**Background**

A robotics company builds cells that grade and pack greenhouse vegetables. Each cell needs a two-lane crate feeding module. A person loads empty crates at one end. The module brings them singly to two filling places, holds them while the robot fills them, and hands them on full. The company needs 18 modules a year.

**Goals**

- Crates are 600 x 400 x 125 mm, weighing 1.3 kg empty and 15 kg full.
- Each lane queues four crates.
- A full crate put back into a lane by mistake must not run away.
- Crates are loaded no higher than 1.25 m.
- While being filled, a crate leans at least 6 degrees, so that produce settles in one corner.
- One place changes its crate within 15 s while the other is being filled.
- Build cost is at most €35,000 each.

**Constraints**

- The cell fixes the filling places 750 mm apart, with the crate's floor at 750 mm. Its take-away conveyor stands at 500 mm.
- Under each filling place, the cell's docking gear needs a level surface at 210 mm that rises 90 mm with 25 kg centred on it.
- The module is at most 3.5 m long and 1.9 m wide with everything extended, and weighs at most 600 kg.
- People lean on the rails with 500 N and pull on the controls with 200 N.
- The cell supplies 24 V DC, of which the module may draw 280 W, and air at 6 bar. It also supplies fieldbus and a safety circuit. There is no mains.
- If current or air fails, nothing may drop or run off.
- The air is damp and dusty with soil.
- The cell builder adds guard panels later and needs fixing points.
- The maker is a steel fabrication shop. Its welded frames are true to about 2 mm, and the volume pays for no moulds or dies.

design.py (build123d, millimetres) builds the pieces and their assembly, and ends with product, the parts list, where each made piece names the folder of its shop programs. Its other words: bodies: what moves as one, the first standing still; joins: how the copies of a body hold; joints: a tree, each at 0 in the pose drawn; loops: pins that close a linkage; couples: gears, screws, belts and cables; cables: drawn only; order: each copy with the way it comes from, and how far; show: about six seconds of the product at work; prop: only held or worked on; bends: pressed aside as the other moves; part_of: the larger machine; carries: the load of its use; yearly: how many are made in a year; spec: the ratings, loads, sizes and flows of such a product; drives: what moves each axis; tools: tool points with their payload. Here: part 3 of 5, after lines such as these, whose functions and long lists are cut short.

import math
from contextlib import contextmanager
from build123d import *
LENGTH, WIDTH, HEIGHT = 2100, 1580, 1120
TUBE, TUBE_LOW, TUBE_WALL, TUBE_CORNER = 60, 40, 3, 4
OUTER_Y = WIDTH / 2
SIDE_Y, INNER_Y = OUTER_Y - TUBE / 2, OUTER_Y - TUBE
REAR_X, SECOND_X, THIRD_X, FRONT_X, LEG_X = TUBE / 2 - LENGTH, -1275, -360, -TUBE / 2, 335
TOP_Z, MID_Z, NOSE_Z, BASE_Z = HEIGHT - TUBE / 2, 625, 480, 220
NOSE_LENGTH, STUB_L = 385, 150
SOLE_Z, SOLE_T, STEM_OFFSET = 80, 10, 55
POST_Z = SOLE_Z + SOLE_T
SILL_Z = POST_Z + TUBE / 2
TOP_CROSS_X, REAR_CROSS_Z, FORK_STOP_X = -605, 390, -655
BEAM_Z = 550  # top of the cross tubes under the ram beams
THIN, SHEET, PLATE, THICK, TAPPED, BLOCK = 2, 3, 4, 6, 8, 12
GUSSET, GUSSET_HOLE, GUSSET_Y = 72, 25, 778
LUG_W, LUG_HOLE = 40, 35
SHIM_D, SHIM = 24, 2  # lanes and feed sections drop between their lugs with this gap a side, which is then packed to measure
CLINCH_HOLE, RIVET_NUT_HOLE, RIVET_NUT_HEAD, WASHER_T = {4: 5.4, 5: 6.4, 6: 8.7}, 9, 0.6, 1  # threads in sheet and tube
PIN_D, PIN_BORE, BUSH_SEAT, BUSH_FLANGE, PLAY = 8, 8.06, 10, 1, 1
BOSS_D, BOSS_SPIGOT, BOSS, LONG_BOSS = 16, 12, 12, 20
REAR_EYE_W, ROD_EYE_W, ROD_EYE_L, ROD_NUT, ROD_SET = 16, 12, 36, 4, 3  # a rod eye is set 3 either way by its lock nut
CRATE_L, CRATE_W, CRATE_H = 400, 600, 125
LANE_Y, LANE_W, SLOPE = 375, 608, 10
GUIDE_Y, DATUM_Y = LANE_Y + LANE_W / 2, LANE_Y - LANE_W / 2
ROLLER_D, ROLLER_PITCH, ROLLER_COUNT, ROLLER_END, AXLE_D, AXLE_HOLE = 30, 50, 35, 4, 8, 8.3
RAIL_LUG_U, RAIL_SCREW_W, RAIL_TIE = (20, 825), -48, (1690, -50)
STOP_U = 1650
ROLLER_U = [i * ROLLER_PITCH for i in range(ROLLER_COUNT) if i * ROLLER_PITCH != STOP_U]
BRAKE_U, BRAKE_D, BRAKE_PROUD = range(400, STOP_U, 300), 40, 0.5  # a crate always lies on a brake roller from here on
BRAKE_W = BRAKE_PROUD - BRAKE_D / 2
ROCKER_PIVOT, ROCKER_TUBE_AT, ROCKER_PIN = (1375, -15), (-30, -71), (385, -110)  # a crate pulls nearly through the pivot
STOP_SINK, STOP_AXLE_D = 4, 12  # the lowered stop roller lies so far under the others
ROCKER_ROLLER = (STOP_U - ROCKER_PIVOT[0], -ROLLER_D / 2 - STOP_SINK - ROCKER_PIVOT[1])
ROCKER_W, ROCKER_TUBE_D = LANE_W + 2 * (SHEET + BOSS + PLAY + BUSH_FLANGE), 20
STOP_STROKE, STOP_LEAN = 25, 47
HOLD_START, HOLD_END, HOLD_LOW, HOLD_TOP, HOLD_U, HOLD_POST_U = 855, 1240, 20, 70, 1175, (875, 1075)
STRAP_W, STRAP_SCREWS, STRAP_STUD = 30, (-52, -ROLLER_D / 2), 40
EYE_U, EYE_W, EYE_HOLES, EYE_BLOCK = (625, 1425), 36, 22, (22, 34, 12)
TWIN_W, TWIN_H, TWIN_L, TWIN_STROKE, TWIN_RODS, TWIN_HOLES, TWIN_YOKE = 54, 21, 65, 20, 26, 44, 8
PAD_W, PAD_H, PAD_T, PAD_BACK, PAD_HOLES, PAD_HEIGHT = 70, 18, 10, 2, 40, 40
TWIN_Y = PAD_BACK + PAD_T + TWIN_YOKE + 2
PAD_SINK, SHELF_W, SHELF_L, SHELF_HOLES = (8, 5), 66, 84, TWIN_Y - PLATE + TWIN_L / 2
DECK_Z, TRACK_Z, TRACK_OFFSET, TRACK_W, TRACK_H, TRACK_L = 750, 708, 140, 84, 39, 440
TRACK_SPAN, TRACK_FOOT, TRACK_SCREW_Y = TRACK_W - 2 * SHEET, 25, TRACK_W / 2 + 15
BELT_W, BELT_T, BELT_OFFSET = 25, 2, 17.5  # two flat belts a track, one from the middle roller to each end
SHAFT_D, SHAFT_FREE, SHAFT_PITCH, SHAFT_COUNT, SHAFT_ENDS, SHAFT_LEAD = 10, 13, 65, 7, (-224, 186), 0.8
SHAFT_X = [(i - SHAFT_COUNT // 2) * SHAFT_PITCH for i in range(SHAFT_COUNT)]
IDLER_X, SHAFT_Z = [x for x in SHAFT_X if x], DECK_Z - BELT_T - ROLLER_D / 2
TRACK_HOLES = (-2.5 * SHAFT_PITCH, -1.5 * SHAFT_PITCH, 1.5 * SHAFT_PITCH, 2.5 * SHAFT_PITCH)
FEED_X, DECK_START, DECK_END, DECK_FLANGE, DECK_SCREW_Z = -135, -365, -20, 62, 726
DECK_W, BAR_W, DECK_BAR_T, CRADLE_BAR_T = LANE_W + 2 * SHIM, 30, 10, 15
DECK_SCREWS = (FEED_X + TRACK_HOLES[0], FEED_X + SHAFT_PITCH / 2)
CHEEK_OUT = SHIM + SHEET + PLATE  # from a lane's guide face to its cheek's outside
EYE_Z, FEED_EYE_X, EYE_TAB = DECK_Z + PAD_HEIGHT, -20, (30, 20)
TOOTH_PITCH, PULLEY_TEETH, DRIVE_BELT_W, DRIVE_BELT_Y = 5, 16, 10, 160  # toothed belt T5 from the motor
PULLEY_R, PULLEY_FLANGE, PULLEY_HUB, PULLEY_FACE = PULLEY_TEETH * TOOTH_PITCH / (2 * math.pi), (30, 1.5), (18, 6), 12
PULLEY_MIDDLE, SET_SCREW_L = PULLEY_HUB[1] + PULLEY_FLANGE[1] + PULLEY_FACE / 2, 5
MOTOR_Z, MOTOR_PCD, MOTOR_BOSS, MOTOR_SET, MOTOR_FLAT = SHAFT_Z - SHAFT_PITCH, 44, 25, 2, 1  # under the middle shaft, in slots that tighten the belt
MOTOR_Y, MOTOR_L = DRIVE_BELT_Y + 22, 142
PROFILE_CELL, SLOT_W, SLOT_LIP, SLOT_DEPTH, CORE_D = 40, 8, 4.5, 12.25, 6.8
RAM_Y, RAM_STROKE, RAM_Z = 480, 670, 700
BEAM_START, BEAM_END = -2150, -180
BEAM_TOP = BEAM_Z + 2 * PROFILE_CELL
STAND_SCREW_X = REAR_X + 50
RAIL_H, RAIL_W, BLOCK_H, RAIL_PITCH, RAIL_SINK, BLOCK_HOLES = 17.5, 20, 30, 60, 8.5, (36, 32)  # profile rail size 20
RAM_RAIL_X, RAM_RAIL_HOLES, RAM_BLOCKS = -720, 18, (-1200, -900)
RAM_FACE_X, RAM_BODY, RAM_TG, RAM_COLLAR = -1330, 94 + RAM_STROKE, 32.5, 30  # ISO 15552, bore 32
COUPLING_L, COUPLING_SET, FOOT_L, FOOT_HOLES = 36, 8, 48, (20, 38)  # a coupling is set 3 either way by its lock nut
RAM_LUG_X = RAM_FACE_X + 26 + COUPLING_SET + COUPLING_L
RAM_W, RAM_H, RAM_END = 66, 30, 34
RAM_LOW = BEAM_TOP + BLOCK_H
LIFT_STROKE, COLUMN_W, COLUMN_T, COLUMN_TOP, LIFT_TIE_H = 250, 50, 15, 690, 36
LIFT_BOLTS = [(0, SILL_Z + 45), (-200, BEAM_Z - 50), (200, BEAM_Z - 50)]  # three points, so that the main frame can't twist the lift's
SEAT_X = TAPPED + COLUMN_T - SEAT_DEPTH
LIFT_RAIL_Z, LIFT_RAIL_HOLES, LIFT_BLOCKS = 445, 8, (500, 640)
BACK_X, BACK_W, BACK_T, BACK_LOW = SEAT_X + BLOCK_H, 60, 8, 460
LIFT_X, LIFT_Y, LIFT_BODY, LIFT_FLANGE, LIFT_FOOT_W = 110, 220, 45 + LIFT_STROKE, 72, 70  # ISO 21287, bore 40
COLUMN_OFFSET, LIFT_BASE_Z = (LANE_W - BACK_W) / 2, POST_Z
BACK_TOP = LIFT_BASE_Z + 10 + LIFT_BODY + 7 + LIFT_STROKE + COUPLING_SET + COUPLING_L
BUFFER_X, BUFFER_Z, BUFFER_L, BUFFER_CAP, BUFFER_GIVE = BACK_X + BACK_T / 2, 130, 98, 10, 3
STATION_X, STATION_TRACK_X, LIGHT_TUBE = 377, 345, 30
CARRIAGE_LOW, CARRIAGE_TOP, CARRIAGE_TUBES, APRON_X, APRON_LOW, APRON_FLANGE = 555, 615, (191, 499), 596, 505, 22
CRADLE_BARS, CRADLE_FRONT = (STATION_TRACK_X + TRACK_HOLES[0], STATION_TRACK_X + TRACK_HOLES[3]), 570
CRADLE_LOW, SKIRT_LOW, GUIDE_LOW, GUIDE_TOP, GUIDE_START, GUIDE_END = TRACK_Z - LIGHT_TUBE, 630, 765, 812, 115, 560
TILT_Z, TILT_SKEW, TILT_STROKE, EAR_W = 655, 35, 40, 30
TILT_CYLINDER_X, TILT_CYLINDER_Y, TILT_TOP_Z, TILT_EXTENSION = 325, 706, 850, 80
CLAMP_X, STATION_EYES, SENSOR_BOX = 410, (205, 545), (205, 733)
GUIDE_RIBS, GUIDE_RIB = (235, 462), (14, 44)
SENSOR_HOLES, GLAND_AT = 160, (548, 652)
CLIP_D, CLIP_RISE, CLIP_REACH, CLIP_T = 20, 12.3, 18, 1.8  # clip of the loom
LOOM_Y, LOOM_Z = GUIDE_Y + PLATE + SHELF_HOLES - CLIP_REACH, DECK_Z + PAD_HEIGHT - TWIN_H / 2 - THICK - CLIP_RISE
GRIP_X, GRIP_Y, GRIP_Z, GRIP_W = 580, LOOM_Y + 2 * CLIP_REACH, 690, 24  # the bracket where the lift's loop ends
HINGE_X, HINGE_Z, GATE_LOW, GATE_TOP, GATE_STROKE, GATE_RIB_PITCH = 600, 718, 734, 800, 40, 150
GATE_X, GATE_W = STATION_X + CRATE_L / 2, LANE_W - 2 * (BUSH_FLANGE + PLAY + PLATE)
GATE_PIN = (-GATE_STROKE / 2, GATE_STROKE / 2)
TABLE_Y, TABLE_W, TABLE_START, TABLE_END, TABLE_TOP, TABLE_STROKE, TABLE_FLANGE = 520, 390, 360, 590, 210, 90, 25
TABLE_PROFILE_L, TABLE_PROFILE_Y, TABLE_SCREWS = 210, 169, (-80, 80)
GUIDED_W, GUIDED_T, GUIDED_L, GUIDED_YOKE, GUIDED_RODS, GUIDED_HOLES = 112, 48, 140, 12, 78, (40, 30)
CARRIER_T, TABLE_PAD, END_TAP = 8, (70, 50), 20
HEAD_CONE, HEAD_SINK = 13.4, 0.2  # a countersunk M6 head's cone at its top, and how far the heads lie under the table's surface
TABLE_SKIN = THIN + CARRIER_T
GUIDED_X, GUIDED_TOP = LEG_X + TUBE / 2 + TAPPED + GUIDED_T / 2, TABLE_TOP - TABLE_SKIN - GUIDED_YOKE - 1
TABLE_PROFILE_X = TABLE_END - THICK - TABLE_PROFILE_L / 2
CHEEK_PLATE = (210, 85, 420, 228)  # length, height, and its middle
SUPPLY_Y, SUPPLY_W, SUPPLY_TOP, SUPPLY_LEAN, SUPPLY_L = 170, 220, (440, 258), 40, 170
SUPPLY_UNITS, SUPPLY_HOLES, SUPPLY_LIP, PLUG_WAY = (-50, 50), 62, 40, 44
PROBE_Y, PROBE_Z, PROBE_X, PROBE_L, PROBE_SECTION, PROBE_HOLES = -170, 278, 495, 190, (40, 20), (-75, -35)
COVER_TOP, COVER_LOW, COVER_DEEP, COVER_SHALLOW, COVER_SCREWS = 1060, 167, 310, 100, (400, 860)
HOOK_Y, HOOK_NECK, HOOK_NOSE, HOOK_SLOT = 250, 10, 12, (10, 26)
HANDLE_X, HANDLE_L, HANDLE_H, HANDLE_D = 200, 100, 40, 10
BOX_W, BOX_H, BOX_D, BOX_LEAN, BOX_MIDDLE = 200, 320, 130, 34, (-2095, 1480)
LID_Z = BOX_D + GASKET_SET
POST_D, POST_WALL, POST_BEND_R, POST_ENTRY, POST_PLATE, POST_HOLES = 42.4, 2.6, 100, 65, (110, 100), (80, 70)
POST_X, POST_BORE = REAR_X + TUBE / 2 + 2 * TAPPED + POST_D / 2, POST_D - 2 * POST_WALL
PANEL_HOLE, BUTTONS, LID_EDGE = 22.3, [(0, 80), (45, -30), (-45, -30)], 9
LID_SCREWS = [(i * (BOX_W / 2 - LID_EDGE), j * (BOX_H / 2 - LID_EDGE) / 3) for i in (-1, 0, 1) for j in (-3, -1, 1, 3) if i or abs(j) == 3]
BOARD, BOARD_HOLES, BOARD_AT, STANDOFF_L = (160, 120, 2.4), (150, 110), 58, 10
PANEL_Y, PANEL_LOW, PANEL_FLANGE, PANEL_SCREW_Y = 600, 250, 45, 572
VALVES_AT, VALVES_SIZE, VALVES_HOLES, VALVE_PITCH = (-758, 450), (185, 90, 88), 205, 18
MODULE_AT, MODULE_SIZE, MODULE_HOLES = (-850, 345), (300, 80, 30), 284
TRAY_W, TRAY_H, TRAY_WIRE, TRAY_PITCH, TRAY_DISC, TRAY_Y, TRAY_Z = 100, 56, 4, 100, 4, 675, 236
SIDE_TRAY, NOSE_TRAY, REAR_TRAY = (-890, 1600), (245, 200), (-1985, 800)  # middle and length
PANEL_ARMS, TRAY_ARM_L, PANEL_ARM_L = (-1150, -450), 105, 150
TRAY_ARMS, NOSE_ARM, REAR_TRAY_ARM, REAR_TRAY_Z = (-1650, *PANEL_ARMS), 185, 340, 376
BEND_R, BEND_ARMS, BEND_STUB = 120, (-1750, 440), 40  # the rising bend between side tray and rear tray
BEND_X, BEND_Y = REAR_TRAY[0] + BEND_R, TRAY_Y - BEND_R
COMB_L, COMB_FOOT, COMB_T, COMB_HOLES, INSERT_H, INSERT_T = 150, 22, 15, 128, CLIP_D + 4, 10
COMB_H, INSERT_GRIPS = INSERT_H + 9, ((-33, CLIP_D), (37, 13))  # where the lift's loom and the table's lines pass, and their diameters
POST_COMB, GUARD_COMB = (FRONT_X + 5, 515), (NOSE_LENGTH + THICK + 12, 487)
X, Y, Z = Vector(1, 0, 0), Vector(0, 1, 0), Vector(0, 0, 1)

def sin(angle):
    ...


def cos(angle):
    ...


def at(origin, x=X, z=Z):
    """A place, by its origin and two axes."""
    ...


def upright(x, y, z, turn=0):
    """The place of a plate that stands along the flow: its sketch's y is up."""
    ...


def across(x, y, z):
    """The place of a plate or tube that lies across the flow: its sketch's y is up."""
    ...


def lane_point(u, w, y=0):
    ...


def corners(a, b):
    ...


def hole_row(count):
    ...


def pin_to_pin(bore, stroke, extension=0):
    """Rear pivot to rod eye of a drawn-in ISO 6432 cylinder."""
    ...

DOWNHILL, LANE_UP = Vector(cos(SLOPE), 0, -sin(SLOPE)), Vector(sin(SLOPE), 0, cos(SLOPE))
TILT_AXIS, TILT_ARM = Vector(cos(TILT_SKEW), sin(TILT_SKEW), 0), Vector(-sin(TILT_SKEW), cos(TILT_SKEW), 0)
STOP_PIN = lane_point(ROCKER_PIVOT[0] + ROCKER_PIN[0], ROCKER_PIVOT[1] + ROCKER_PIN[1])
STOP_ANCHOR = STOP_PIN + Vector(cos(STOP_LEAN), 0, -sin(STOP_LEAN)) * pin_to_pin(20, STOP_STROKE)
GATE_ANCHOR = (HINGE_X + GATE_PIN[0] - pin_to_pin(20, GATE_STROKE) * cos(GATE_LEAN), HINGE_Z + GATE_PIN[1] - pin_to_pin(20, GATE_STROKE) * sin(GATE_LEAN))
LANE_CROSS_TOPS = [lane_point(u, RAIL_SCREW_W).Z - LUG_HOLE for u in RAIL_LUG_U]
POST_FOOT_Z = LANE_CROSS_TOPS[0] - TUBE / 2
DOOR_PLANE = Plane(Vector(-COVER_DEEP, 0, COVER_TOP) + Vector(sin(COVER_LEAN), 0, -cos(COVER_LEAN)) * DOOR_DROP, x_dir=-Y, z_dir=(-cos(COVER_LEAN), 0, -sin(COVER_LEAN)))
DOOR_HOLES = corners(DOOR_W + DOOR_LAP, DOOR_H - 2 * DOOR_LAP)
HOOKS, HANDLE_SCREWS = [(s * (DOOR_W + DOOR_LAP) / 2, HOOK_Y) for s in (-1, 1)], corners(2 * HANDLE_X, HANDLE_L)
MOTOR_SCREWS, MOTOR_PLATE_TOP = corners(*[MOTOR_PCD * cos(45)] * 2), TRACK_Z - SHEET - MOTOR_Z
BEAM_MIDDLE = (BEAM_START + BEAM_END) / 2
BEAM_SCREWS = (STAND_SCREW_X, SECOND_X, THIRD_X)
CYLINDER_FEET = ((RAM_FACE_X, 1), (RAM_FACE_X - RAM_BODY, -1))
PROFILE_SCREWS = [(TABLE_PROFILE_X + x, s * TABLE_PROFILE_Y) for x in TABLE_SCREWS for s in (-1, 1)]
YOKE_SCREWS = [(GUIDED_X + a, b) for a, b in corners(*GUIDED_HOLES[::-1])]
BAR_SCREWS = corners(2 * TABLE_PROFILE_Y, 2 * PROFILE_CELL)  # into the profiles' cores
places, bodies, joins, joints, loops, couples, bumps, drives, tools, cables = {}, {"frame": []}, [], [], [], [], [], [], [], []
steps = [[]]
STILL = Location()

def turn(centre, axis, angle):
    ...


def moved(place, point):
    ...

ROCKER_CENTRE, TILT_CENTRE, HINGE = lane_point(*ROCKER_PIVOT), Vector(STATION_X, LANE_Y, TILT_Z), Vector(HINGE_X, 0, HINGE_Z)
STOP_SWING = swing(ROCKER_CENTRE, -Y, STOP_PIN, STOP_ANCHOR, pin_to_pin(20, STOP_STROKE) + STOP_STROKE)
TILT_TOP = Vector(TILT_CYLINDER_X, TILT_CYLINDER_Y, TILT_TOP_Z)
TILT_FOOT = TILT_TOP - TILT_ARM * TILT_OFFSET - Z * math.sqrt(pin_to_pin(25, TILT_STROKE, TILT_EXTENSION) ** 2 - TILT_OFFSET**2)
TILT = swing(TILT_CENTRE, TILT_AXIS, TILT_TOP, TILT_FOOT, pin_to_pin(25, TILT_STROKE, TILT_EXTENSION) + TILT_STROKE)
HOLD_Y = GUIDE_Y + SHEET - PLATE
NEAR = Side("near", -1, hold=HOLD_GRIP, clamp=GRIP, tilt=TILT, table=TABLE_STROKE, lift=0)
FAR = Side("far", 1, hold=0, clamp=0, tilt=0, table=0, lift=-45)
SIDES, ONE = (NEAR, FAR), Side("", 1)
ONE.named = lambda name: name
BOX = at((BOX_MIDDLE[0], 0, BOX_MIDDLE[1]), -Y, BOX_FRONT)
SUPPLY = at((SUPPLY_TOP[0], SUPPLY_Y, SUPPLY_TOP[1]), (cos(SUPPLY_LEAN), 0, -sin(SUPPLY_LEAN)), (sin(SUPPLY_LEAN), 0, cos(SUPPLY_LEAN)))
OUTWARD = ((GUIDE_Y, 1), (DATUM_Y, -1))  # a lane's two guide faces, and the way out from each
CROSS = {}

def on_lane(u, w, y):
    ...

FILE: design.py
def weld_side_frame(s):
    c = s.copies
    base = c["base"] = s.put("Base rail", Pos((REAR_X + FRONT_X) / 2, SIDE_Y, BASE_Z), flip="y")
    second, third = [s.put("Bay post", at((x, SIDE_Y, (TOP_Z + BASE_Z) / 2), Z, Y), Z * 50, weld=[base]) for x in (SECOND_X, THIRD_X)]
    mid = s.put("Mid rail", Pos((SECOND_X + THIRD_X) / 2, SIDE_Y, MID_Z), Y * 70, flip="y", weld=[second, third])
    rear = s.put("Rear post", at((REAR_X, SIDE_Y, POST_Z), Z, -Y), X * -50, weld=[base])
    front = s.put("Front post", at((FRONT_X, SIDE_Y, POST_Z), Z, Y), X * 50, weld=[base])
    top = s.put("Top rail", upright((REAR_X + FRONT_X) / 2, SIDE_Y, TOP_Z), Z * 70, weld=[rear, second, third, front])
    sill_stub = s.put("Sill stub", Pos(0, SIDE_Y, BASE_Z), X * 50, flip="y", weld=[front])
    sill = s.put("Nose sill", Pos(STUB_L, SIDE_Y, BASE_Z), X * 50, flip="y", weld=[sill_stub])
    leg = s.put("Nose leg", at((LEG_X, SIDE_Y, POST_Z), Z, Y), X * 50, weld=[sill])
    nose = s.put("Nose rail", Pos(0, SIDE_Y, NOSE_Z), Z * 50, flip="y", weld=[front, leg])
    cap = s.put("Nose cap", across(NOSE_LENGTH + THICK / 2, SIDE_Y, NOSE_Z), X * 20, flip="x", weld=[nose])
    s.put("Nose guard", upright(NOSE_LENGTH + THICK, OUTER_Y - THICK / 2, 0), X * 20, weld=[cap])
    for x, way, post in ((REAR_X, 1, rear), (FRONT_X, -1, front), (LEG_X, -1, leg)):
        s.put("Sole plate", at((x, SIDE_Y, SOLE_Z + SOLE_T / 2), X * way), Z * -20, flip="y", weld=[post])
    s.put("Fork stop", upright(FORK_STOP_X, GUSSET_Y + THICK / 2, BASE_Z - TUBE / 2), Z * -20, weld=[base])
    s.put("Table cheek", upright(CHEEK_PLATE[2], INNER_Y - THICK / 2, CHEEK_PLATE[3]), Y * -20, weld=[leg])
    c["gussets"] = []
    for (x0, a), (x1, b), floor, low in (((REAR_X, rear), (SECOND_X, second), BASE_Z + TUBE / 2, base), ((SECOND_X, second), (THIRD_X, third), MID_Z + TUBE_LOW / 2, mid), ((THIRD_X, third), (FRONT_X, front), BASE_Z + TUBE / 2, base)):
        for x, i, post in ((x0 + TUBE / 2, 1, a), (x1 - TUBE / 2, -1, b)):
            for z, k, rail in ((floor, 1, low), (TOP_Z - TUBE / 2, -1, top)):
                s.put("Gusset", at((x, GUSSET_Y, z), X * i, Y * (-i * k)), Y * 30, weld=[post, rail])
                c["gussets"].append((x + i * GUSSET_HOLE, GUSSET_Y + TAPPED / 2, z + k * GUSSET_HOLE))
    for x in (BEND_ARMS[0], *TRAY_ARMS, NOSE_ARM):
        arm = s.put("Panel arm" if x in PANEL_ARMS else "Tray arm", at((x, INNER_Y, TRAY_Z - THICK / 2), -Y), Y * -20, flip="y", weld=[base if x < 0 else sill])
        if x in PANEL_ARMS:
            s.put("Rail lug", upright(x, PANEL_Y + TAPPED / 2, TRAY_Z + LUG_HOLE), Z * 20, weld=[arm])
    c.update({REAR_X: rear, SECOND_X: second, THIRD_X: third, FRONT_X: front, LEG_X: leg, "top": top})


def weld_frame():
    flat = TUBE_LOW / 2
    crosses = {"rear base": ("Cross tube", REAR_X, BASE_Z), "rear": ("Cross tube", REAR_X, REAR_CROSS_Z), "entry": ("Cross tube", REAR_X, POST_FOOT_Z),
               "second beam": ("Beam cross tube", SECOND_X, BEAM_Z - flat), "lane": ("Flat cross tube", SECOND_X, LANE_CROSS_TOPS[1] - flat), "third beam": ("Beam cross tube", THIRD_X, BEAM_Z - flat),
               "front sill": ("Cross tube", FRONT_X, SILL_Z), "front": ("Flat cross tube", FRONT_X, BEAM_Z - flat), "nose": ("Cross tube", LEG_X, SILL_Z),
               "top": ("Flat cross tube", TOP_CROSS_X, HEIGHT - flat), "top front": ("Flat cross tube", FRONT_X, HEIGHT - flat)}
    weld_side_frame(FAR)
    for name, (piece, x, z) in crosses.items():
        CROSS[name] = ONE.put(piece, at((x, 0, z), Y), Y * -30, weld=[FAR.copies["top" if "top" in name else x]])
    with NEAR.group("side frame", Y * 200):
        weld_side_frame(NEAR)
    joins.extend([CROSS[name], NEAR.copies["top" if "top" in name else x], "weld"] for name, (_, x, _) in crosses.items())
    for s in SIDES:
        for y, out in OUTWARD:
            for u, cross in zip(RAIL_LUG_U, ("entry", "lane")):
                s.put("Rail lug", upright(*lane_point(u, RAIL_SCREW_W, y + out * (SHEET + SHIM + TAPPED / 2))), Z * 20, weld=[CROSS[cross]])
            for x, cross in ((THIRD_X, "third beam"), (FRONT_X, "front")):
                s.put("Rail lug", upright(x, y + out * (CHEEK_OUT + SHIM + TAPPED / 2), BEAM_Z + LUG_HOLE), Z * 20, weld=[CROSS[cross]])
            s.put("Buffer lug", Pos(BUFFER_X, LANE_Y + out * COLUMN_OFFSET, BUFFER_Z), X * 20, flip="y", weld=[CROSS["front sill"]])
        for (y, z), up, cross in zip(LIFT_BOLTS, (1, -1, -1), ("front sill", "front", "front")):
            s.put("Rail lug", at((TAPPED / 2, LANE_Y + y, z), Y * up, X), X * 20, flip="x", weld=[CROSS[cross]])
        stand = s.put("Beam stand", at((REAR_X, RAM_Y, REAR_CROSS_Z + TUBE / 2), Z, Y), Z * 20, weld=[CROSS["rear"]])
        s.put("Stand cap", Pos(REAR_X, RAM_Y, BEAM_Z - THICK / 2), Z * 20, flip="y", weld=[stand])
        s.put("Lift base", Pos(0, LIFT_Y, LIFT_BASE_Z - SOLE_T / 2), Z * -20, flip="y", weld=[CROSS["front sill"], CROSS["nose"]])
        s.put("Table pad", across(LEG_X + (TUBE + TAPPED) / 2, TABLE_Y, SILL_Z), X * 20, flip="x", weld=[CROSS["nose"]])
        for y in (REAR_TRAY_ARM, BEND_ARMS[1]):
            s.put("Tray arm", Pos(REAR_X + TUBE / 2, y, REAR_TRAY_Z - THICK / 2), X * 20, flip="y", weld=[CROSS["rear"]])
    arms = [ONE.put("Supply arm", upright(0, SUPPLY_Y + i * (SUPPLY_W + THICK) / 2, 0), X * 20, weld=[CROSS["nose"]]) for i in (-1, 1)]
    ONE.put("Supply shelf", SUPPLY, Z * 80, weld=arms)
    ONE.put("Probe arm", upright(0, PROBE_Y + SOLE_T / 2, 0), X * 20, weld=[CROSS["nose"]])
    ONE.put("Post pad", across(REAR_X + (TUBE + TAPPED) / 2, 0, POST_FOOT_Z), X * 20, weld=[CROSS["entry"]])


def fit_tray(s, piece, place, clamps, *path):
    s.put(piece, place, *path, flip="y")
    for p in clamps:
        s.put("Tray disc", Pos(Vector(*p) + Z * (2 * TRAY_WIRE - 0.5)), Z * 10, flip="y")
    s.screws("Button screw M6x20", [Vector(*p) + Z * (2 * TRAY_WIRE - 0.5 + TRAY_DISC) for p in clamps], Z)


def fit_base(s):
    c = s.copies
    for name, x, way in (("rear", REAR_X + STEM_OFFSET, -Y), ("front", FRONT_X - STEM_OFFSET, -X), ("nose", LEG_X - STEM_OFFSET, -X)):
        with s.group(name + " foot", Z * -130):
            s.put("Levelling foot", at((x, SIDE_Y, 0), way), flip="y")
            s.put("Nut M16", at((x, SIDE_Y, SOLE_Z), X, -Z), Z * 145, flip="y")
    s.screws("Button screw M8x8", c["gussets"], Y)
    for x, cross in ((SECOND_X, "second beam"), (THIRD_X, "third beam")):
        s.pressed("Rivet nut", [(x, PANEL_SCREW_Y, BEAM_Z - TUBE_LOW)], -Z, CROSS[cross], 20)
    units = (("Valve terminal", VALVES_AT, VALVES_HOLES, "x"), ("IO module", MODULE_AT, MODULE_HOLES, "y"))
    with s.group("control plate", Y * -60):
        plate = s.put("Far control plate", Pos(0, PANEL_Y, 0), flip="y")
        s.pressed("Clinch nut M5", [(x + i * pitch / 2, PANEL_Y - SHEET, z) for _, (x, z), pitch, _ in units for i in (-1, 1)], -Y, plate)
    s.bolts("Cap screw M6x20", [(x, PANEL_SCREW_Y, BEAM_Z - TUBE_LOW - RIVET_NUT_HEAD - SHEET) for x in (SECOND_X, THIRD_X)], -Z)
    s.bolts("Button screw M8x20", [(x, PANEL_Y - SHEET, TRAY_Z + LUG_HOLE) for x in PANEL_ARMS], -Y)
    fit_tray(s, "Side tray", Pos(SIDE_TRAY[0], TRAY_Y, TRAY_Z), [(x, TRAY_Y, TRAY_Z) for x in TRAY_ARMS], Z * 20, X * -LENGTH)
    fit_tray(s, "Far tray bend", Pos(BEND_X, BEND_Y, TRAY_Z), [(BEND_ARMS[0], TRAY_Y, TRAY_Z), (REAR_TRAY[0], BEND_ARMS[1], REAR_TRAY_Z)], Z * 70)
    fit_tray(s, "Nose tray", Pos(NOSE_TRAY[0], TRAY_Y, TRAY_Z), [(NOSE_ARM, TRAY_Y, TRAY_Z)], Z * 70)
    for piece, (x, z), pitch, flip in units:
        s.put(piece, at((x, PANEL_Y, z), -X, Y), Y * 200, flip=flip)
        s.screws("Cap screw M5x10", [(x + i * pitch / 2, PANEL_Y + 5, z) for i in (-1, 1)], Y, travel=40)
    s.pressed("Rivet nut", [(POST_COMB[0], OUTER_Y, POST_COMB[1] + i * COMB_HOLES / 2) for i in (-1, 1)], Y, c[FRONT_X], 20)
    for name, (x, z), y, screw in (("post", POST_COMB, OUTER_Y + RIVET_NUT_HEAD, "Cap screw M6x50"), ("guard", GUARD_COMB, OUTER_Y, "Cap screw M6x40")):
        with s.group(name + " clamp", Y * 20):
            clamp = s.put("Cable clamp", at((x, y, z), Z, -X))
            s.put("Clamp insert", at((x, y, z), Z, -X), Y * -30, glue=[clamp])
        s.screws(screw, [(x, y + COMB_H, z + i * COMB_HOLES / 2) for i in (-1, 1)], Y)
    s.put("Lift frame", across(TAPPED, LANE_Y, 0), X * 60, flip="x")
    s.bolts("Cap screw M8x30", [(TAPPED + COLUMN_T, LANE_Y + y, z) for y, z in LIFT_BOLTS], X)


def fit_supply():
    fit_tray(ONE, "Rear tray", at((REAR_TRAY[0], 0, REAR_TRAY_Z), Y), [(REAR_TRAY[0], i * REAR_TRAY_ARM, REAR_TRAY_Z) for i in (-1, 1)], Z * 70)
    with ONE.on("frame", SUPPLY):
        for piece, y in zip(("Air manifold", "Supply socket"), SUPPLY_UNITS):
            ONE.put(piece, Pos(SUPPLY_L / 2, y, 0), Z * 50)
            ONE.screws("Cap screw M5x16", [(SUPPLY_L / 2, y + i * SUPPLY_HOLES / 2, 4) for i in (-1, 1)], Z)
            ONE.screws("Lock nut M5", [(SUPPLY_L / 2, y + i * SUPPLY_HOLES / 2, -PLATE) for i in (-1, 1)], -Z, travel=10)
    ONE.put("Dock probe", upright(PROBE_X, PROBE_Y - 10, PROBE_Z), Y * -20)
    ONE.screws("Cap screw M6x30", [(PROBE_X + x, PROBE_Y - 20, PROBE_Z) for x in PROBE_HOLES], -Y)


def fit_cylinder_unit(s, name, pieces, place, out, *path, flip="y", moves=None):
    """A cylinder's body and its rod, which stands out so far, in one step."""
    pair = s.lay(pieces[0], place, flip), s.lay(pieces[1], place * Pos(0, 0, out), flip, moves or name)
    s.fit(pair, *path)
    return pair


def fit_ram(s):
    rail = Pos(RAM_RAIL_X, RAM_Y, BEAM_TOP)
    with s.group("ram unit", Z * 10, X * 2200):
        s.put("Ram beam", Pos(BEAM_MIDDLE, RAM_Y, BEAM_Z + PROFILE_CELL), flip="y")
        s.slot_nuts(6, [((x, RAM_Y, BEAM_Z), X) for x in BEAM_SCREWS], -Z, X * (BEAM_END - BEAM_START))
        s.slot_nuts(5, [((RAM_RAIL_X + x, RAM_Y, BEAM_TOP), X) for x in hole_row(RAM_RAIL_HOLES)], Z, X * (BEAM_END - RAM_FACE_X))
        s.slot_nuts(6, [((x + way * d, RAM_Y, BEAM_TOP), X * (way * end)) for x, way in CYLINDER_FEET for d, end in zip(FOOT_HOLES, (-1, 1))], Z, X * (BEAM_START - RAM_FACE_X - 2 * FOOT_L))
        s.put("Ram rail", rail, Z * 20, flip="y")
        s.screws("Cap screw M5x20", [(RAM_RAIL_X + x, RAM_Y, BEAM_TOP + RAIL_H - RAIL_SINK) for x in hole_row(RAM_RAIL_HOLES)], Z, travel=30)
        for x, way in CYLINDER_FEET:
            s.put("Cylinder foot", at((x, RAM_Y, BEAM_TOP), X * way), X * (way * 10), flip="y")
            s.screws("Cap screw M6x14", [(x + way * d, RAM_Y, BEAM_TOP + PLATE) for d in FOOT_HOLES], Z)
            if way > 0:
                cylinder = fit_cylinder_unit(s, "ram", ("Ram cylinder", "Ram rod"), at((RAM_FACE_X, RAM_Y, RAM_Z), Y, X), 0, X * -60)
            s.screws("Cap screw M6x16", [(x + way * PLATE, RAM_Y + y, RAM_Z + z) for y, z in corners(RAM_TG, RAM_TG)], X * way)
        with s.on("ram"):
            s.screws("Rod nut", [(RAM_LUG_X - COUPLING_L - 5, RAM_Y, RAM_Z)], X, travel=25)
            s.put("Coupling", at((RAM_LUG_X - COUPLING_L, RAM_Y, RAM_Z), Y, X), X * 25, flip="x")
            for x in RAM_BLOCKS:
                s.put("Ram block", Pos(x, RAM_Y, BEAM_TOP), X * (BEAM_END - x + 45), flip="y")
            with s.group("ram bar", Z * 200):
                channel = s.put("Ram channel", Pos(0, RAM_Y, RAM_LOW), flip="y")
                s.put("Ram lug", across(RAM_LUG_X + THICK / 2, RAM_Y, RAM_LOW), X * -20, flip="x", weld=[channel])
                pusher = s.put("Pusher", across(RAM_END + THICK / 2, RAM_Y, RAM_LOW), X * 20, weld=[channel])
            s.screws("Cap screw M5x8", [(x + a, RAM_Y + b, RAM_LOW + SHEET) for x in RAM_BLOCKS for a, b in corners(*BLOCK_HOLES)], Z)
            s.screws("Cap screw M8x16", [(RAM_LUG_X + THICK, RAM_Y, RAM_Z)], X)
    s.bolts("Cap screw M6x20", [(STAND_SCREW_X, RAM_Y, BEAM_Z - THICK)], -Z)
    s.bolts("Cap screw M6x16", [(x, RAM_Y, BEAM_Z - TUBE_WALL) for x in BEAM_SCREWS[1:]], -Z, travel=60)
    ready = {s.named("lift"): -LIFT_STROKE - s.stands["lift"], s.named("tilt"): -s.stands["tilt"], s.named("gate"): 90}
    s.joint("ram", "slide", "frame", (RAM_FACE_X, RAM_Y, RAM_Z), X, (0, RAM_STROKE), after=ready)
    s.air_drive("ram", cylinder, 483, 300)


def fit_pulley(s, body, centre, screws, flat=None):
    """A toothed pulley with two set screws that come from these ways; one may meet a flat."""
    hub = centre + Y * PULLEY_MIDDLE
    pulley = s.put("Toothed pulley", at(hub, screws[0] + screws[1], -Y), Y * -30, flip="y", body=body)
    for way in screws:
        s.screws("Set screw M4x5", [hub - Y * (PULLEY_HUB[1] / 2) + way * (SHAFT_D / 2 + SET_SCREW_L - MOTOR_FLAT * (way == flat))], way, body)
    return pulley

def fit_conveyor(s, name, middle, carrier, screws, screw, lead):
    """Two tracks. A toothed belt turns the shaft with their middle rollers, and from each of these a flat belt runs to either end.

    lead: the way in which the motor's cable leaves.
    """
    motor = fit_cylinder_unit(s, name, ("Feed motor", "Motor shaft"), at((middle, MOTOR_Y, MOTOR_Z), lead, -Y), 0, Y * 40, Z * -60)
    seats = [Vector(middle + a, MOTOR_Y - PLATE, MOTOR_Z + b) for a, b in MOTOR_SCREWS]
    s.screws("Washer M5", seats, -Y, travel=10)
    s.screws("Cap screw M5x12", [p - Y * WASHER_T for p in seats], -Y)
    s.joint(name, "hinge", carrier, (middle, MOTOR_Y, MOTOR_Z), Y)
    s.drive(name, motor, 1.6, 1380)
    shaft_body, lines = name + " shaft", {way: LANE_Y + way * TRACK_OFFSET for way in (-1, 1)}
    for way, y in lines.items():
        s.copies["track"] = s.put("Track comb", at((middle, y, TRACK_Z), X * way), Z * 50, flip="x")
        s.screws(screw, [(middle + x, y - way * TRACK_SCREW_Y, TRACK_Z + SHEET) for x in screws], Z)
    with s.on(shaft_body), s.group(shaft_body, Z * 50):
        shaft, driven = s.put("Roller shaft", at((middle, LANE_Y, SHAFT_Z), Z, Y), flip="y"), {}
        for way, y in lines.items():
            driven[way] = s.put("Short roller", at((middle, y, SHAFT_Z), Z, Y), Y * (way * 130), flip="y")
            s.put("Spring pin", Pos(middle, y, SHAFT_Z), Z * 30, flip="y", press=[shaft, driven[way]])
    s.joint(shaft_body, "hinge", carrier, (middle, LANE_Y, SHAFT_Z), Y)
    for k, (way, y) in enumerate(lines.items()):
        idlers = {}
        for i, x in enumerate(IDLER_X, 1 + k * len(IDLER_X)):
            body, place = f"{name} idler {i}", upright(middle + x, y, SHAFT_Z)
            idlers[x] = body, s.lay("Idler tube", place, body=body)
            s.fit([s.lay("Idler axle", place), idlers[x][1]], Y * (way * 85), Z * 100)
            s.joint(body, "hinge", carrier, place.position, Y)
        for end in (-1, 1):
            belt = s.put("Roller belt", upright(middle + end * SHAFT_X[-1] / 2, y + way * end * BELT_OFFSET, SHAFT_Z), Y * (way * 120), Z * 100)
            couples.extend({"follows": s.named(body), "drive": s.named(shaft_body), "between": [tube, driven[way]], "belt": belt} for x, (body, tube) in idlers.items() if x * end > 0)
        with s.group(f"{name} track {k + 1}", Y * (way * 50), Z * 100):
            track = s.put("Roller track", at((middle, y, TRACK_Z), X * way), flip="x")
            seat = at((middle, y + way * TRACK_SPAN / 2, SHAFT_Z), X, Y * -way)
            outer = s.lay("Bearing outer ring", seat, "y")
            s.fit([outer, s.lay("Bearing inner ring", seat, "y", shaft_body)], Y * (-way * 8))
            joins.append([outer, track, "press"])
        s.screws(screw, [(middle + x, y + way * TRACK_SCREW_Y, TRACK_Z + SHEET) for x in screws], Z)
    pulleys = [fit_pulley(s, shaft_body, Vector(middle, DRIVE_BELT_Y, SHAFT_Z), (X, Z)), fit_pulley(s, name, Vector(middle, DRIVE_BELT_Y, MOTOR_Z), (X, -Z), lead)]
    belt = s.lay("Drive belt", upright(middle, DRIVE_BELT_Y, MOTOR_Z, 90))
    steps[-1].append({"put": [belt], "in_place": "threaded"})
    couples.append({"follows": s.named(shaft_body), "drive": s.named(name), "between": pulleys, "belt": belt})


def fit_feed(s):
    tie = lane_point(*RAIL_TIE)
    with s.group("feed section", Z * 230, X * 600):
        deck = s.put("Feed deck", Pos(0, LANE_Y, TRACK_Z), flip="y")
        s.put("Motor plate", upright(FEED_X, MOTOR_Y - PLATE / 2, MOTOR_Z), Z * -20, weld=[deck])
        for x in TRACK_HOLES[::2]:
            s.put("Deck bar", at((FEED_X + x, LANE_Y, TRACK_Z - SHEET - DECK_BAR_T / 2), Y), Z * -20, flip="x", weld=[deck])
        for y, out in OUTWARD:
            s.pressed("Clinch nut M6", [(x, y + out * SHIM, DECK_SCREW_Z) for x in DECK_SCREWS], Y * -out, deck)
        fit_conveyor(s, "feed", FEED_X, "frame", TRACK_HOLES[::2], "Button screw M6x16", -Z)
        for (y, out), name in zip(OUTWARD, ("outer cheek", "inner cheek")):
            face = y + out * CHEEK_OUT
            with s.group(name, Y * (out * 20)):
                cheek = s.put("Feed cheek", upright(0, face - out * PLATE / 2, 0))
                if out > 0:
                    s.put("Pivot boss", at(STOP_ANCHOR + Y * face, X, Y), Y * 10, flip="y", weld=[cheek])
                s.pressed("Clinch nut M6", [tie + Y * face], Y * out, cheek)
            s.screws("Button screw M6x12", [(x, face, DECK_SCREW_Z) for x in DECK_SCREWS], Y * out)
        fit_eye(s, at((FEED_EYE_X, GUIDE_Y + CHEEK_OUT, EYE_Z), -X, Y))
    for y, out in OUTWARD:
        for x, way in ((THIRD_X, X), (FRONT_X, -X)):
            s.shims([(x, y + out * CHEEK_OUT, BEAM_Z + LUG_HOLE)], Y * out, way, Y * (out * 20), Z * 300)
        s.bolts("Button screw M8x20", [(x, y + out * (CHEEK_OUT - PLATE), BEAM_Z + LUG_HOLE) for x in (THIRD_X, FRONT_X)], Y * -out)


def fit_pad(s, name, carrier, place, rubber=False):
    """A twin-rod cylinder with its pad; the place lies on the guide's face, with z toward the crate and y up."""
    out = s.stands[name]
    with s.on(carrier, s.pose * place):
        with s.group(name + " unit", Z * -100):
            pair = fit_cylinder_unit(s, name, ("Twin cylinder", "Twin slide"), Pos(0, 0, -TWIN_Y), out, flip="x")
            back, seat = out - PAD_BACK - PAD_T, PLATE if rubber else PAD_T - PAD_SINK[1]
            s.copies[name] = s.put("Hold pad plate" if rubber else "Clamp pad", Pos(0, 0, back), Z * 20, flip="x", body=name)
            if rubber:
                s.copies[name] = s.put("Hold pad", Pos(0, 0, back + PLATE), Z * 20, flip="x", body=name, glue=[s.copies[name]])
            s.screws("Cap screw M4x12", [(i * PAD_HOLES / 2, 0, back + seat) for i in (-1, 1)], Z, name, 20)
        s.screws("Cap screw M4x25", [(i * TWIN_HOLES / 2, TWIN_H / 2, -TWIN_Y - TWIN_L / 2) for i in (-1, 1)], Y)
        s.joint(name, "slide", carrier, (0, 0, -TWIN_Y), Z, (-out, TWIN_STROKE - out))
    s.air_drive(name, pair, 241, 100)


def fit_eye(s, place):
    """A photo eye; the place lies on its seat, with z away from the crate and y toward its plug."""
    with s.on(s.body, s.pose * place):
        s.put("Photo eye", STILL, Z * 20, flip="x")
        s.screws("Cap screw M4x16", [(0, i * EYE_HOLES / 2, EYE_BLOCK[2]) for i in (-1, 1)], Z)


def fit_round_cylinder(s, name, bore, stroke, rear, eye, axis, carrier, moves, swings, extension=0):
    """A round cylinder from its rear pivot to its rod eye; both slide on along the axis, and its ports face rod x axis."""
    way, out, title = (eye - rear).normalized(), (eye - rear).length - pin_to_pin(bore, stroke, extension), name.capitalize()
    place = at(rear, axis, way)
    with s.on(name + " barrel"):
        pair = fit_cylinder_unit(s, name + " rod", (title + " cylinder", title + " rod"), place, out, flip="x")
    s.screws("Thin nut M8", [eye - way * (ROD_EYE_L + ROD_NUT)], way, name + " rod", 25)
    s.put("Rod eye", at(eye, axis, way), way * 20, flip="x", body=name + " rod")
    s.joint(name + " barrel", "hinge", carrier, rear, axis, (-swings, swings))
    s.joint(name + " rod", "slide", name + " barrel", rear, way, (-out - 0.05, stroke - out))
    loops.append({"between": [s.named(name + " rod"), s.named(moves)], "at": s.point(eye), "axis": s.way(axis)})
    return pair


def fit_lane(s):
    rocker = turn(ROCKER_CENTRE, -Y, STOP_SWING)
    eye_y, seat = LANE_Y + ROCKER_W / 2 + THICK + ROD_EYE_W / 2, GUIDE_Y + SHEET + THICK
    ties = [(u, w) for u in HOLD_POST_U for w in STRAP_SCREWS]  # they keep the hold-back from spreading the rails
    with s.group("lane", Z * 190, DOWNHILL * -1900):
        rails = []
        for (y, out), piece in zip(OUTWARD[::-1], ("Right lane rail", "Left lane rail")):
            with s.group(piece.lower(), Y * 20):
                rails.append(s.put(piece, on_lane(0, 0, y)))
                s.put("Pivot boss", at(ROCKER_CENTRE + Y * (y + out * SHEET), X, Y * out), Y * (out * 10), flip="y", weld=rails[-1:])
                if out > 0:
                    s.pressed("Clinch nut M5", [lane_point(u, w, y) for u in EYE_U for w in STRAP_SCREWS], -Y, rails[-1])
            if out < 0:
                s.fit([s.lay("Tie rod", on_lane(u, w, LANE_Y)) for u, w in ties], Y * 20)
                s.screws("Button screw M6x12", [lane_point(u, w, y - SHEET) for u, w in ties], -Y)
            for i, u in enumerate(ROLLER_U) if out < 0 else ():
                kind, place = "Brake" if u in BRAKE_U else "Roller", on_lane(u, BRAKE_W if u in BRAKE_U else -ROLLER_D / 2, LANE_Y)
                s.fit([s.lay(kind + " axle", place), s.lay(kind + " tube", place, body=f"roller {i + 1}")], Y * 20)
                s.joint(f"roller {i + 1}", "hinge", "frame", place.position, Y)
        for u in EYE_U:
            s.put("Eye bracket", on_lane(u, 0, seat - THICK / 2), Y * 20)
        s.screws("Button screw M5x12", [lane_point(u, w, seat) for u in EYE_U for w in STRAP_SCREWS], Y)
        with s.on("stop", rocker):
            with s.group("rocker", LANE_UP * -120):
                tube = s.put("Rocker tube", on_lane(ROCKER_PIVOT[0] + ROCKER_TUBE_AT[0], ROCKER_PIVOT[1] + ROCKER_TUBE_AT[1], LANE_Y))
                arms = [s.put(piece, on_lane(*ROCKER_PIVOT, LANE_Y + out * (ROCKER_W + THICK) / 2), Y * (out * 20), weld=[tube]) for piece, out in (("Rocker lever", 1), ("Rocker arm", -1))]
                for arm, out in zip(arms, (1, -1)):
                    s.put("Pivot bush", at(ROCKER_CENTRE + Y * (LANE_Y + out * ROCKER_W / 2), X, Y * -out), Y * (-out * 10), flip="y", press=[arm])
            place = on_lane(STOP_U, -ROLLER_D / 2 - STOP_SINK, LANE_Y)
            s.fit([s.lay("Stop roller axle", place), s.lay("Stop roller tube", place, body="stop roller")], LANE_UP * 50)
            s.joint("stop", "hinge", "frame", ROCKER_CENTRE + Y * LANE_Y, -Y, (-STOP_SWING, 0))
            s.joint("stop roller", "hinge", "stop", place.position, Y)
            for out in (1, -1):
                s.screws("Button screw M6x16", [place.position + Y * (out * (ROCKER_W / 2 + THICK))], Y * out)
        for y, out in OUTWARD:
            s.screws("Shoulder screw 8x10", [ROCKER_CENTRE + Y * (y + out * (SHEET + BOSS))], Y * out, travel=24)
        pin = moved(rocker, STOP_PIN)
        with s.group("stop drive", Y * 30):
            cylinder = fit_round_cylinder(s, "stop", 20, STOP_STROKE, STOP_ANCHOR + Y * eye_y, pin + Y * eye_y, -Y, "frame", "stop", 15)
        s.screws("Shoulder screw 8x12", [pin + Y * (eye_y - ROD_EYE_W / 2)], Y, "stop", 26)
        s.screws("Thin nut M6", [pin + Y * (LANE_Y + ROCKER_W / 2)], -Y, "stop", 7)
    s.screws("Shoulder screw 8x16", [STOP_ANCHOR + Y * (eye_y - REAR_EYE_W / 2)], Y, travel=30)
    s.air_drive("stop", cylinder, 188 * 0.14, 30)
    for y, out in OUTWARD:
        s.shims([lane_point(u, RAIL_SCREW_W, y + out * SHEET) for u in RAIL_LUG_U], Y * out, -DOWNHILL, Y * (out * 20), Z * 300)
        s.shims([lane_point(*RAIL_TIE, y + out * SHEET)], Y * out, -DOWNHILL, Z * -130)
        for u, aside in zip(RAIL_LUG_U, (100, -100)):
            s.bolts("Button screw M8x20", [lane_point(u, RAIL_SCREW_W, y)], Y * -out, 45, [DOWNHILL * aside, Z * -150])
        s.bolts("Button screw M6x16", [lane_point(*RAIL_TIE, y)], Y * -out, 45, [Z * -130])
    with s.group("hold beam", LANE_UP * 90, Y * -150, Z * 300):
        beam = s.put("Far hold beam", on_lane(0, 0, GUIDE_Y))
        s.put("Cylinder shelf", at(lane_point(HOLD_U, PAD_HEIGHT - (TWIN_H + THICK) / 2, GUIDE_Y + SHEET), DOWNHILL, LANE_UP), Y * 20, flip="x", weld=[beam])
        for u in HOLD_POST_U:
            s.put("Clinch stud", at(lane_point(u, STRAP_STUD, GUIDE_Y), X, Y), Y * -20, flip="y", press=[beam])
            s.put("Hold strap", on_lane(u, 0, seat - THICK / 2), Y * 20)
        s.screws("Lock nut M5", [lane_point(u, STRAP_STUD, seat) for u in HOLD_POST_U], Y, travel=10)
    s.screws("Button screw M6x20", [lane_point(u, w, seat) for u, w in ties], Y)
    fit_pad(s, "hold", "frame", on_lane(HOLD_U, PAD_HEIGHT, HOLD_Y), rubber=True)
    for u, way in zip(EYE_U, (1, -1)):
        fit_eye(s, at(lane_point(u, EYE_W, seat), DOWNHILL * way, Y))


def fit_table(s):
    up = s.stands["table"]
    cylinder = fit_cylinder_unit(s, "table", ("Guided cylinder", "Guided slide"), at((GUIDED_X, TABLE_Y, GUIDED_TOP), -Y), up, X * 60, flip="x")
    s.screws("Cap screw M6x55", [(GUIDED_X + GUIDED_T / 2, TABLE_Y + a, SILL_Z + b) for a, b in corners(*GUIDED_HOLES)], X)
    with s.on("table", Pos(0, TABLE_Y, TABLE_TOP + up)):
        with s.group("table top", Z * 150):
            s.put("Table cover", STILL, flip="y")
            s.put("Table carrier", Pos(0, 0, -THIN - CARRIER_T / 2), Z * -30, flip="y")
            for way in (-1, 1):
                s.put("Table profile", Pos(TABLE_PROFILE_X, way * TABLE_PROFILE_Y, -TABLE_SKIN - 1.5 * PROFILE_CELL), Z * -30, flip="y")
            s.slot_nuts(6, [((x, y, -TABLE_SKIN), X) for x, y in PROFILE_SCREWS], Z, X * (TABLE_PROFILE_L + 10))
            s.screws("Countersunk screw M6x20", [(x, y, -HEAD_SINK) for x, y in PROFILE_SCREWS], Z)
            s.put("Table bar", across(TABLE_END - THICK / 2, 0, -TABLE_SKIN - 1.5 * PROFILE_CELL), X * 20, flip="x")
            s.screws("Button screw M8x20", [(TABLE_END, y, z - TABLE_SKIN - 1.5 * PROFILE_CELL) for y, z in BAR_SCREWS], X)
        s.screws("Countersunk screw M6x20", [(x, y, -HEAD_SINK) for x, y in YOKE_SCREWS], Z)
    s.joint("table", "slide", "frame", (GUIDED_X, TABLE_Y, GUIDED_TOP), Z, (-up, TABLE_STROKE - up))
    s.air_drive("table", cylinder, 483, 100)


def tilt_pivots():
    """The two points of the tilt axis under the cradle's bars, and the way out along the axis at each."""
    return [(TILT_CENTRE + TILT_AXIS * ((x - STATION_X) / cos(TILT_SKEW)), TILT_AXIS * out) for x, out in zip(CRADLE_BARS, (-1, 1))]


def fit_lift(s):
    columns, height = [LANE_Y + out * COLUMN_OFFSET for _, out in OUTWARD], s.stands["lift"]
    carriage = s.copies["carriage"] = Pos(0, 0, height)
    caps = []
    for y in columns:
        buffer = [s.lay(piece, Pos(BUFFER_X, y, BACK_LOW - LIFT_STROKE), "y") for piece in ("Buffer", "Buffer cap")]
        s.fit(buffer, Z * 60)
        joins.append([*buffer, "glue"])
        caps.append(buffer[1])
        s.screws("Thin nut M12", [(BUFFER_X, y, BUFFER_Z - BLOCK / 2)], -Z, travel=25)
        s.put("Lift rail", at((SEAT_X, y, LIFT_RAIL_Z), Z, X), X * 60, flip="y")
        s.screws("Cap screw M5x20", [(SEAT_X + RAIL_H - RAIL_SINK, y, LIFT_RAIL_Z + z) for z in hole_row(LIFT_RAIL_HOLES)], X, travel=30)
        for z in LIFT_BLOCKS:
            s.put("Lift block", at((SEAT_X, y, z + height), Z, X), Z * (COLUMN_TOP + 30 - z - height), flip="y", body="lift")
    cylinder = fit_cylinder_unit(s, "lift", ("Lift cylinder", "Lift rod"), Pos(LIFT_X, LIFT_Y, LIFT_BASE_Z), LIFT_STROKE + height, Z * 700, flip="x")
    s.screws("Cap screw M8x20", [(LIFT_X + a, LIFT_Y + b, LIFT_BASE_Z + 10) for a, b in corners(LIFT_FLANGE, 36)], Z)
    with s.on("lift", carriage):
        s.screws("Rod nut", [(LIFT_X, LIFT_Y, BACK_TOP - COUPLING_L - 5)], Z, travel=25)
        s.put("Coupling", Pos(LIFT_X, LIFT_Y, BACK_TOP - COUPLING_L), Z * 25, flip="y")
        with s.group("carriage", Z * 5, X * 5, Z * 300):
            inner = s.put("Carriage side", upright(0, DATUM_Y - PLATE / 2, 0))
            tubes = [s.put("Carriage tube", at((x, LANE_Y, (CARRIAGE_LOW + CARRIAGE_TOP) / 2), Y), Y * 20, flip="x", weld=[inner]) for x in CARRIAGE_TUBES]
            yoke = s.put("Light tube", at((BACK_X + BACK_T + LIGHT_TUBE / 2, LANE_Y, BACK_TOP - LIGHT_TUBE / 2), Y), Y * 20, flip="x", weld=[inner])
            apron = s.put("Apron", Pos(APRON_X, LANE_Y, 0), Y * 20, flip="y", weld=[inner])
            outer = s.put("Carriage side", upright(0, GUIDE_Y + PLATE / 2, 0), Y * 20, weld=[*tubes, yoke, apron])
            for y, side, cap in zip(columns, (outer, inner), caps):
                bumps.append([cap, s.put("Carriage back", at((BACK_X + BACK_T / 2, y, 0), -Y, -X), X * -20, flip="x", weld=[side, yoke])])
            s.put("Lift tab", Pos(LIFT_X, LIFT_Y, BACK_TOP + THICK / 2), Z * 20, flip="y", weld=[yoke])
            for (p, out), tube in zip(tilt_pivots(), tubes):
                s.put("Tilt lug", at(p - out * ((THICK + BLOCK) / 2 + BUSH_FLANGE + PLAY), TILT_ARM, TILT_AXIS), Z * 20, weld=[tube])
            s.put("Tilt wedge", Pos(TILT_FOOT - TILT_AXIS * (ROD_EYE_W / 2)), Y * 20, weld=[outer])
        seats = [Vector(BACK_X + BACK_T, y + b, z + a) for y in columns for z in LIFT_BLOCKS for a, b in corners(*BLOCK_HOLES)]
        s.screws("Washer M5", seats, X, travel=10)
        s.screws("Cap screw M5x14", [p + X * WASHER_T for p in seats], X, travel=45, then=[Z * 400])
        s.screws("Cap screw M8x16", [(LIFT_X, LIFT_Y, BACK_TOP + THICK)], Z)
    s.joint("lift", "slide", "frame", (LIFT_X, LIFT_Y, BACK_TOP), Z, (-LIFT_STROKE - height, -height))
    s.air_drive("lift", cylinder, 754, 250)


def fit_station(s):
    carriage, lean = s.copies["carriage"], turn(TILT_CENTRE, TILT_AXIS, s.stands["tilt"])
    tilt = s.copies["cradle"] = carriage * lean
    side, eye_y = GUIDE_Y + PLATE, GUIDE_Y + PLATE + BOSS + REAR_EYE_W / 2
    pin = HINGE + Vector(GATE_PIN[0], 0, GATE_PIN[1])
    s.joint("tilt", "hinge", "lift", moved(carriage, TILT_CENTRE), TILT_AXIS, (-s.stands["tilt"], TILT - s.stands["tilt"]))
    with s.on("tilt", tilt):
        with s.group("cradle", Z * 200):
            inner = s.put("Inner cradle side", upright(0, DATUM_Y - PLATE / 2, 0))
            bars = [s.put("Cradle bar", at((x, LANE_Y, TRACK_Z - CRADLE_BAR_T / 2), Y), Y * 20, flip="x", weld=[inner]) for x in CRADLE_BARS]
            tube = s.put("Light tube", at((CRADLE_FRONT, LANE_Y, TRACK_Z - LIGHT_TUBE / 2), Y), Y * 20, flip="x", weld=[inner])
            outer = s.put("Outer cradle side", upright(0, side - PLATE / 2, 0), Y * 20, weld=[*bars, tube])
            ears = [s.put("Tilt ear", at(p, TILT_ARM, TILT_AXIS), Z * -20, weld=[bar]) for (p, _), bar in zip(tilt_pivots(), bars)]
            s.put("Motor bridge", upright(STATION_TRACK_X, MOTOR_Y - PLATE / 2, MOTOR_Z), Z * -30, weld=bars)
            s.put("Cylinder shelf", Pos(CLAMP_X, side, DECK_Z + PAD_HEIGHT - (TWIN_H + THICK) / 2), Y * 20, flip="x", weld=[outer])
            s.put("Loom bracket", at((GRIP_X - THICK / 2, side, GRIP_Z), -Z, X), Y * 20, weld=[outer])
            for x in GUIDE_RIBS:
                s.put("Guide rib", across(x, side, GUIDE_TOP - GUIDE_RIB[1]), Y * 20, weld=[outer])
            s.put("Tilt wedge", Pos(TILT_TOP - TILT_AXIS * (REAR_EYE_W / 2)), Y * 20, weld=[outer])
            s.put("Pivot boss", at((GATE_ANCHOR[0], side, GATE_ANCHOR[1]), X, Y), Y * 10, flip="y", weld=[outer])
            for (p, out), ear in zip(tilt_pivots(), ears):
                s.put("Pivot bush", at(p - out * (THICK / 2), Z, -out), out * -10, flip="y", press=[ear])
            fit_conveyor(s, "deck", STATION_TRACK_X, "tilt", TRACK_HOLES[::3], "Button screw M6x12", X)
            s.screws("Gland", [(GLAND_AT[0], side, GLAND_AT[1])], Y, travel=12)
            s.screws("Gland nut", [(GLAND_AT[0], GUIDE_Y, GLAND_AT[1])], -Y, travel=8)
            with s.group("gate", X * 60):
                with s.on("gate"):
                    plate = s.put("Gate plate", across(GATE_X + SHEET / 2, LANE_Y, (GATE_LOW + GATE_TOP) / 2), flip="x")
                    for i in (-1, 0, 1):
                        s.put("Gate rib", upright(HINGE_X, LANE_Y + i * GATE_RIB_PITCH, HINGE_Z), X * 20, weld=[plate])
                    ends = [s.put("Gate end", upright(HINGE_X, LANE_Y + out * (GATE_W + PLATE) / 2, HINGE_Z), Y * (out * 20), weld=[plate]) for out in (1, -1)]
                    s.put("Long pivot boss", at(pin + Y * (LANE_Y + GATE_W / 2 + PLATE), X, Y), Y * 10, flip="y", weld=ends[:1])
                    for end, out in zip(ends, (1, -1)):
                        s.put("Gate bush", at(HINGE + Y * (LANE_Y + out * (GATE_W / 2 + PLATE)), X, Y * out), Y * (out * 10), flip="y", press=[end])
                s.put("Tie rod", at(HINGE + Y * LANE_Y, X, Y), Y * LANE_W)
            for y, out in OUTWARD:
                s.screws("Button screw M6x16", [HINGE + Y * (y + out * PLATE)], Y * out)
            s.joint("gate", "hinge", "tilt", HINGE + Y * LANE_Y, Y, (0, 90))
            anchor = Vector(GATE_ANCHOR[0], eye_y, GATE_ANCHOR[1])
            with s.group("gate drive", Y * 30):
                gate = fit_round_cylinder(s, "gate", 20, GATE_STROKE, anchor, pin + Y * eye_y, -Y, "tilt", "gate", 5)
            s.screws("Shoulder screw 8x16", [anchor - Y * (REAR_EYE_W / 2)], Y, travel=30)
            s.screws("Shoulder screw 8x12", [pin + Y * (eye_y - ROD_EYE_W / 2)], Y, "gate", 26)
            for seat, foot, out in ((Vector(CLAMP_X, LOOM_Y, LOOM_Z + CLIP_RISE), Y, -Z), (Vector(GRIP_X, GRIP_Y, GRIP_Z), -Y, X)):
                s.put("Loom clip", at(seat, foot, out), Y * 40, flip="y")
                s.screws("Washer M5", [seat + foot * CLIP_REACH + out * CLIP_T], out, travel=30)
                s.screws("Cap screw M5x8", [seat + foot * CLIP_REACH + out * (CLIP_T + WASHER_T)], out, travel=30)
            fit_pad(s, "clamp", "tilt", upright(CLAMP_X, GUIDE_Y, DECK_Z + PAD_HEIGHT))
            s.put("Sensor box", at((SENSOR_BOX[0], side, SENSOR_BOX[1]), -X, Y), Y * 20, flip="x")
            s.screws("Button screw M4x8", [(SENSOR_BOX[0] + i * SENSOR_HOLES / 2, side + 4, SENSOR_BOX[1]) for i in (-1, 1)], Y)
            for x in STATION_EYES:
                fit_eye(s, at((x, side, EYE_Z), -X, Y))
    with s.on("lift", carriage):
        for p, out in tilt_pivots():
            s.screws("Shoulder screw 8x10", [p - out * (THICK / 2 + BUSH_FLANGE + PLAY)], out, travel=36 if out.X < 0 else 26, then=[Y * 130, X * -36, Z * 300] if out.X < 0 else ())
        top = moved(lean, TILT_TOP)
        with s.group("tilt drive", TILT_AXIS * 12, TILT_ARM * 25):
            cylinder = fit_round_cylinder(s, "tilt", 25, TILT_STROKE, top, TILT_FOOT, -TILT_AXIS, "tilt", "lift", 5, TILT_EXTENSION)
        s.screws("Shoulder screw 8x16", [top - TILT_AXIS * (REAR_EYE_W / 2)], TILT_AXIS, "tilt", 30)
        s.screws("Shoulder screw 8x12", [TILT_FOOT - TILT_AXIS * (ROD_EYE_W / 2)], TILT_AXIS, travel=26)
    s.air_drive("tilt", cylinder, 247 * 0.3, 20)
    s.air_drive("gate", gate, 158 * 0.02, 180)
    with s.on("tilt", tilt):
        tools.append({"on": s.copies["track"], "at": s.point((STATION_X, LANE_Y, DECK_Z)), "payload_kg": 15})


def fit_cover():
    door = Pos(-LENGTH, 0, 0) * DOOR_PLANE.location
    with ONE.group("rear cover", X * -100):
        hood = ONE.put("Cover hood", Pos(-LENGTH, 0, 0))
        for s in SIDES:
            side = s.put("Cover side", upright(-LENGTH, OUTER_Y - THIN / 2, 0), Y * 20, weld=[hood])
            for z in COVER_SCREWS:
                s.put("Cover ear", across(-LENGTH - THICK / 2, SIDE_Y, z), X * 20, weld=[side])
        with ONE.on("frame", door):
            ONE.pressed("Clinch nut M4", [(x, y, -THIN) for x, y in DOOR_HOLES], -Z, hood)
    for s in SIDES:
        s.bolts("Cap screw M6x14", [(TUBE_WALL - LENGTH, SIDE_Y, z) for z in COVER_SCREWS], X, travel=75)
    with ONE.on("frame", door):
        with ONE.group("door", Y * (HOOK_NOSE + 1), Z * 60):
            leaf = ONE.put("Cover door", Pos(0, 0, THIN / 2))
            for x, y in HOOKS:
                ONE.put("Door hook", at((x, y, 0), -Z, X), Z * -20, weld=[leaf])
            for i in (-1, 1):
                ONE.put("Door handle", Pos(i * HANDLE_X, 0, THIN), Z * 20)
            ONE.screws("Button screw M5x12", HANDLE_SCREWS, -Z)
        ONE.screws("Button screw M4x6", [(x, y, THIN) for x, y in DOOR_HOLES], Z)


def fit_operator_box():
    foot = Vector(POST_X, 0, POST_FOOT_Z)
    with ONE.group("operator post", X * 10, Z * 200):
        post = ONE.put("Operator post", Pos(foot - Z * (POST_PLATE[1] / 2)))
        ONE.put("Post plate", across(POST_X - (POST_D + TAPPED) / 2, 0, POST_FOOT_Z), X * -20, weld=[post])
        with ONE.on("frame", BOX):
            shell = ONE.put("Box shell", STILL, Z * 20, weld=[post])
            ONE.put("Post gusset", at((0, POST_D / 2 - POST_ENTRY, 0), -Z, X), X * 20, weld=[post, shell])
            sides = [ONE.put("Box side", at((i * (BOX_W - THIN) / 2, 0, 0), Y, X), X * (i * 20), weld=[shell]) for i in (-1, 1)]
            rim = ONE.put("Box rim", Pos(0, 0, BOX_D - PLATE), Z * 20, weld=[shell, *sides])
            for x, y in corners(*BOARD_HOLES):
                ONE.put("Standoff", Pos(x, BOARD_AT + y, 0), Z * -12, press=[shell])
            ONE.pressed("Cable bush", [(0, -POST_ENTRY, THIN)], Z, post, 20)
        ONE.pressed("Cable bush", [foot - Z * (POST_PLATE[1] / 2)], -Z, post, 20)
    ONE.screws("Cap screw M8x16", [(POST_X - POST_D / 2, y, POST_FOOT_Z + z) for y, z in corners(*POST_HOLES)], X)
    with ONE.on("frame", BOX):
        ONE.put("Drive board", Pos(0, BOARD_AT, STANDOFF_L), Z * 140)
        ONE.screws("Cap screw M3x6", [(x, BOARD_AT + y, STANDOFF_L + BOARD[2]) for x, y in corners(*BOARD_HOLES)], Z)
        ONE.put("Lamp", at((0, BOX_H / 2, BOX_D / 2 - 20), X, Y), Y * 30)
        ONE.screws("Panel nut", [(0, BOX_H / 2 - THIN, BOX_D / 2 - 20)], -Y, travel=30)
        ONE.put("Lid gasket", Pos(0, 0, BOX_D), Z * 20, glue=[rim])
        with ONE.group("lid", Z * 60):
            ONE.put("Box lid", Pos(0, 0, LID_Z + THIN / 2))
            for (x, y), name, body in zip(BUTTONS, ("Emergency stop", "Start button", "Reset button"), ("Emergency stop body", "Button body", "Button body")):
                place = Pos(x, y, LID_Z + THIN)
                ONE.fit([ONE.lay(body, place), ONE.lay(name + " head" if "stop" in name else "Button head", place, body=name.lower())], Z * 50)
                ONE.screws("Panel nut", [(x, y, LID_Z)], -Z, travel=45)
                ONE.joint(name.lower(), "slide", "frame", place.position, -Z, (0, 5))
        ONE.screws("Button screw M4x8", [(x, y, LID_Z + THIN) for x, y in LID_SCREWS], Z)


STOPPED_U = ROCKER_PIVOT[0] + (ROCKER_ROLLER[0] * cos(STOP_SWING) - ROCKER_ROLLER[1] * sin(STOP_SWING)) - (ROLLER_D + CRATE_L) / 2
PUSH = STATION_X - CRATE_L / 2 - RAM_END - THICK  # the ram's way to the crate
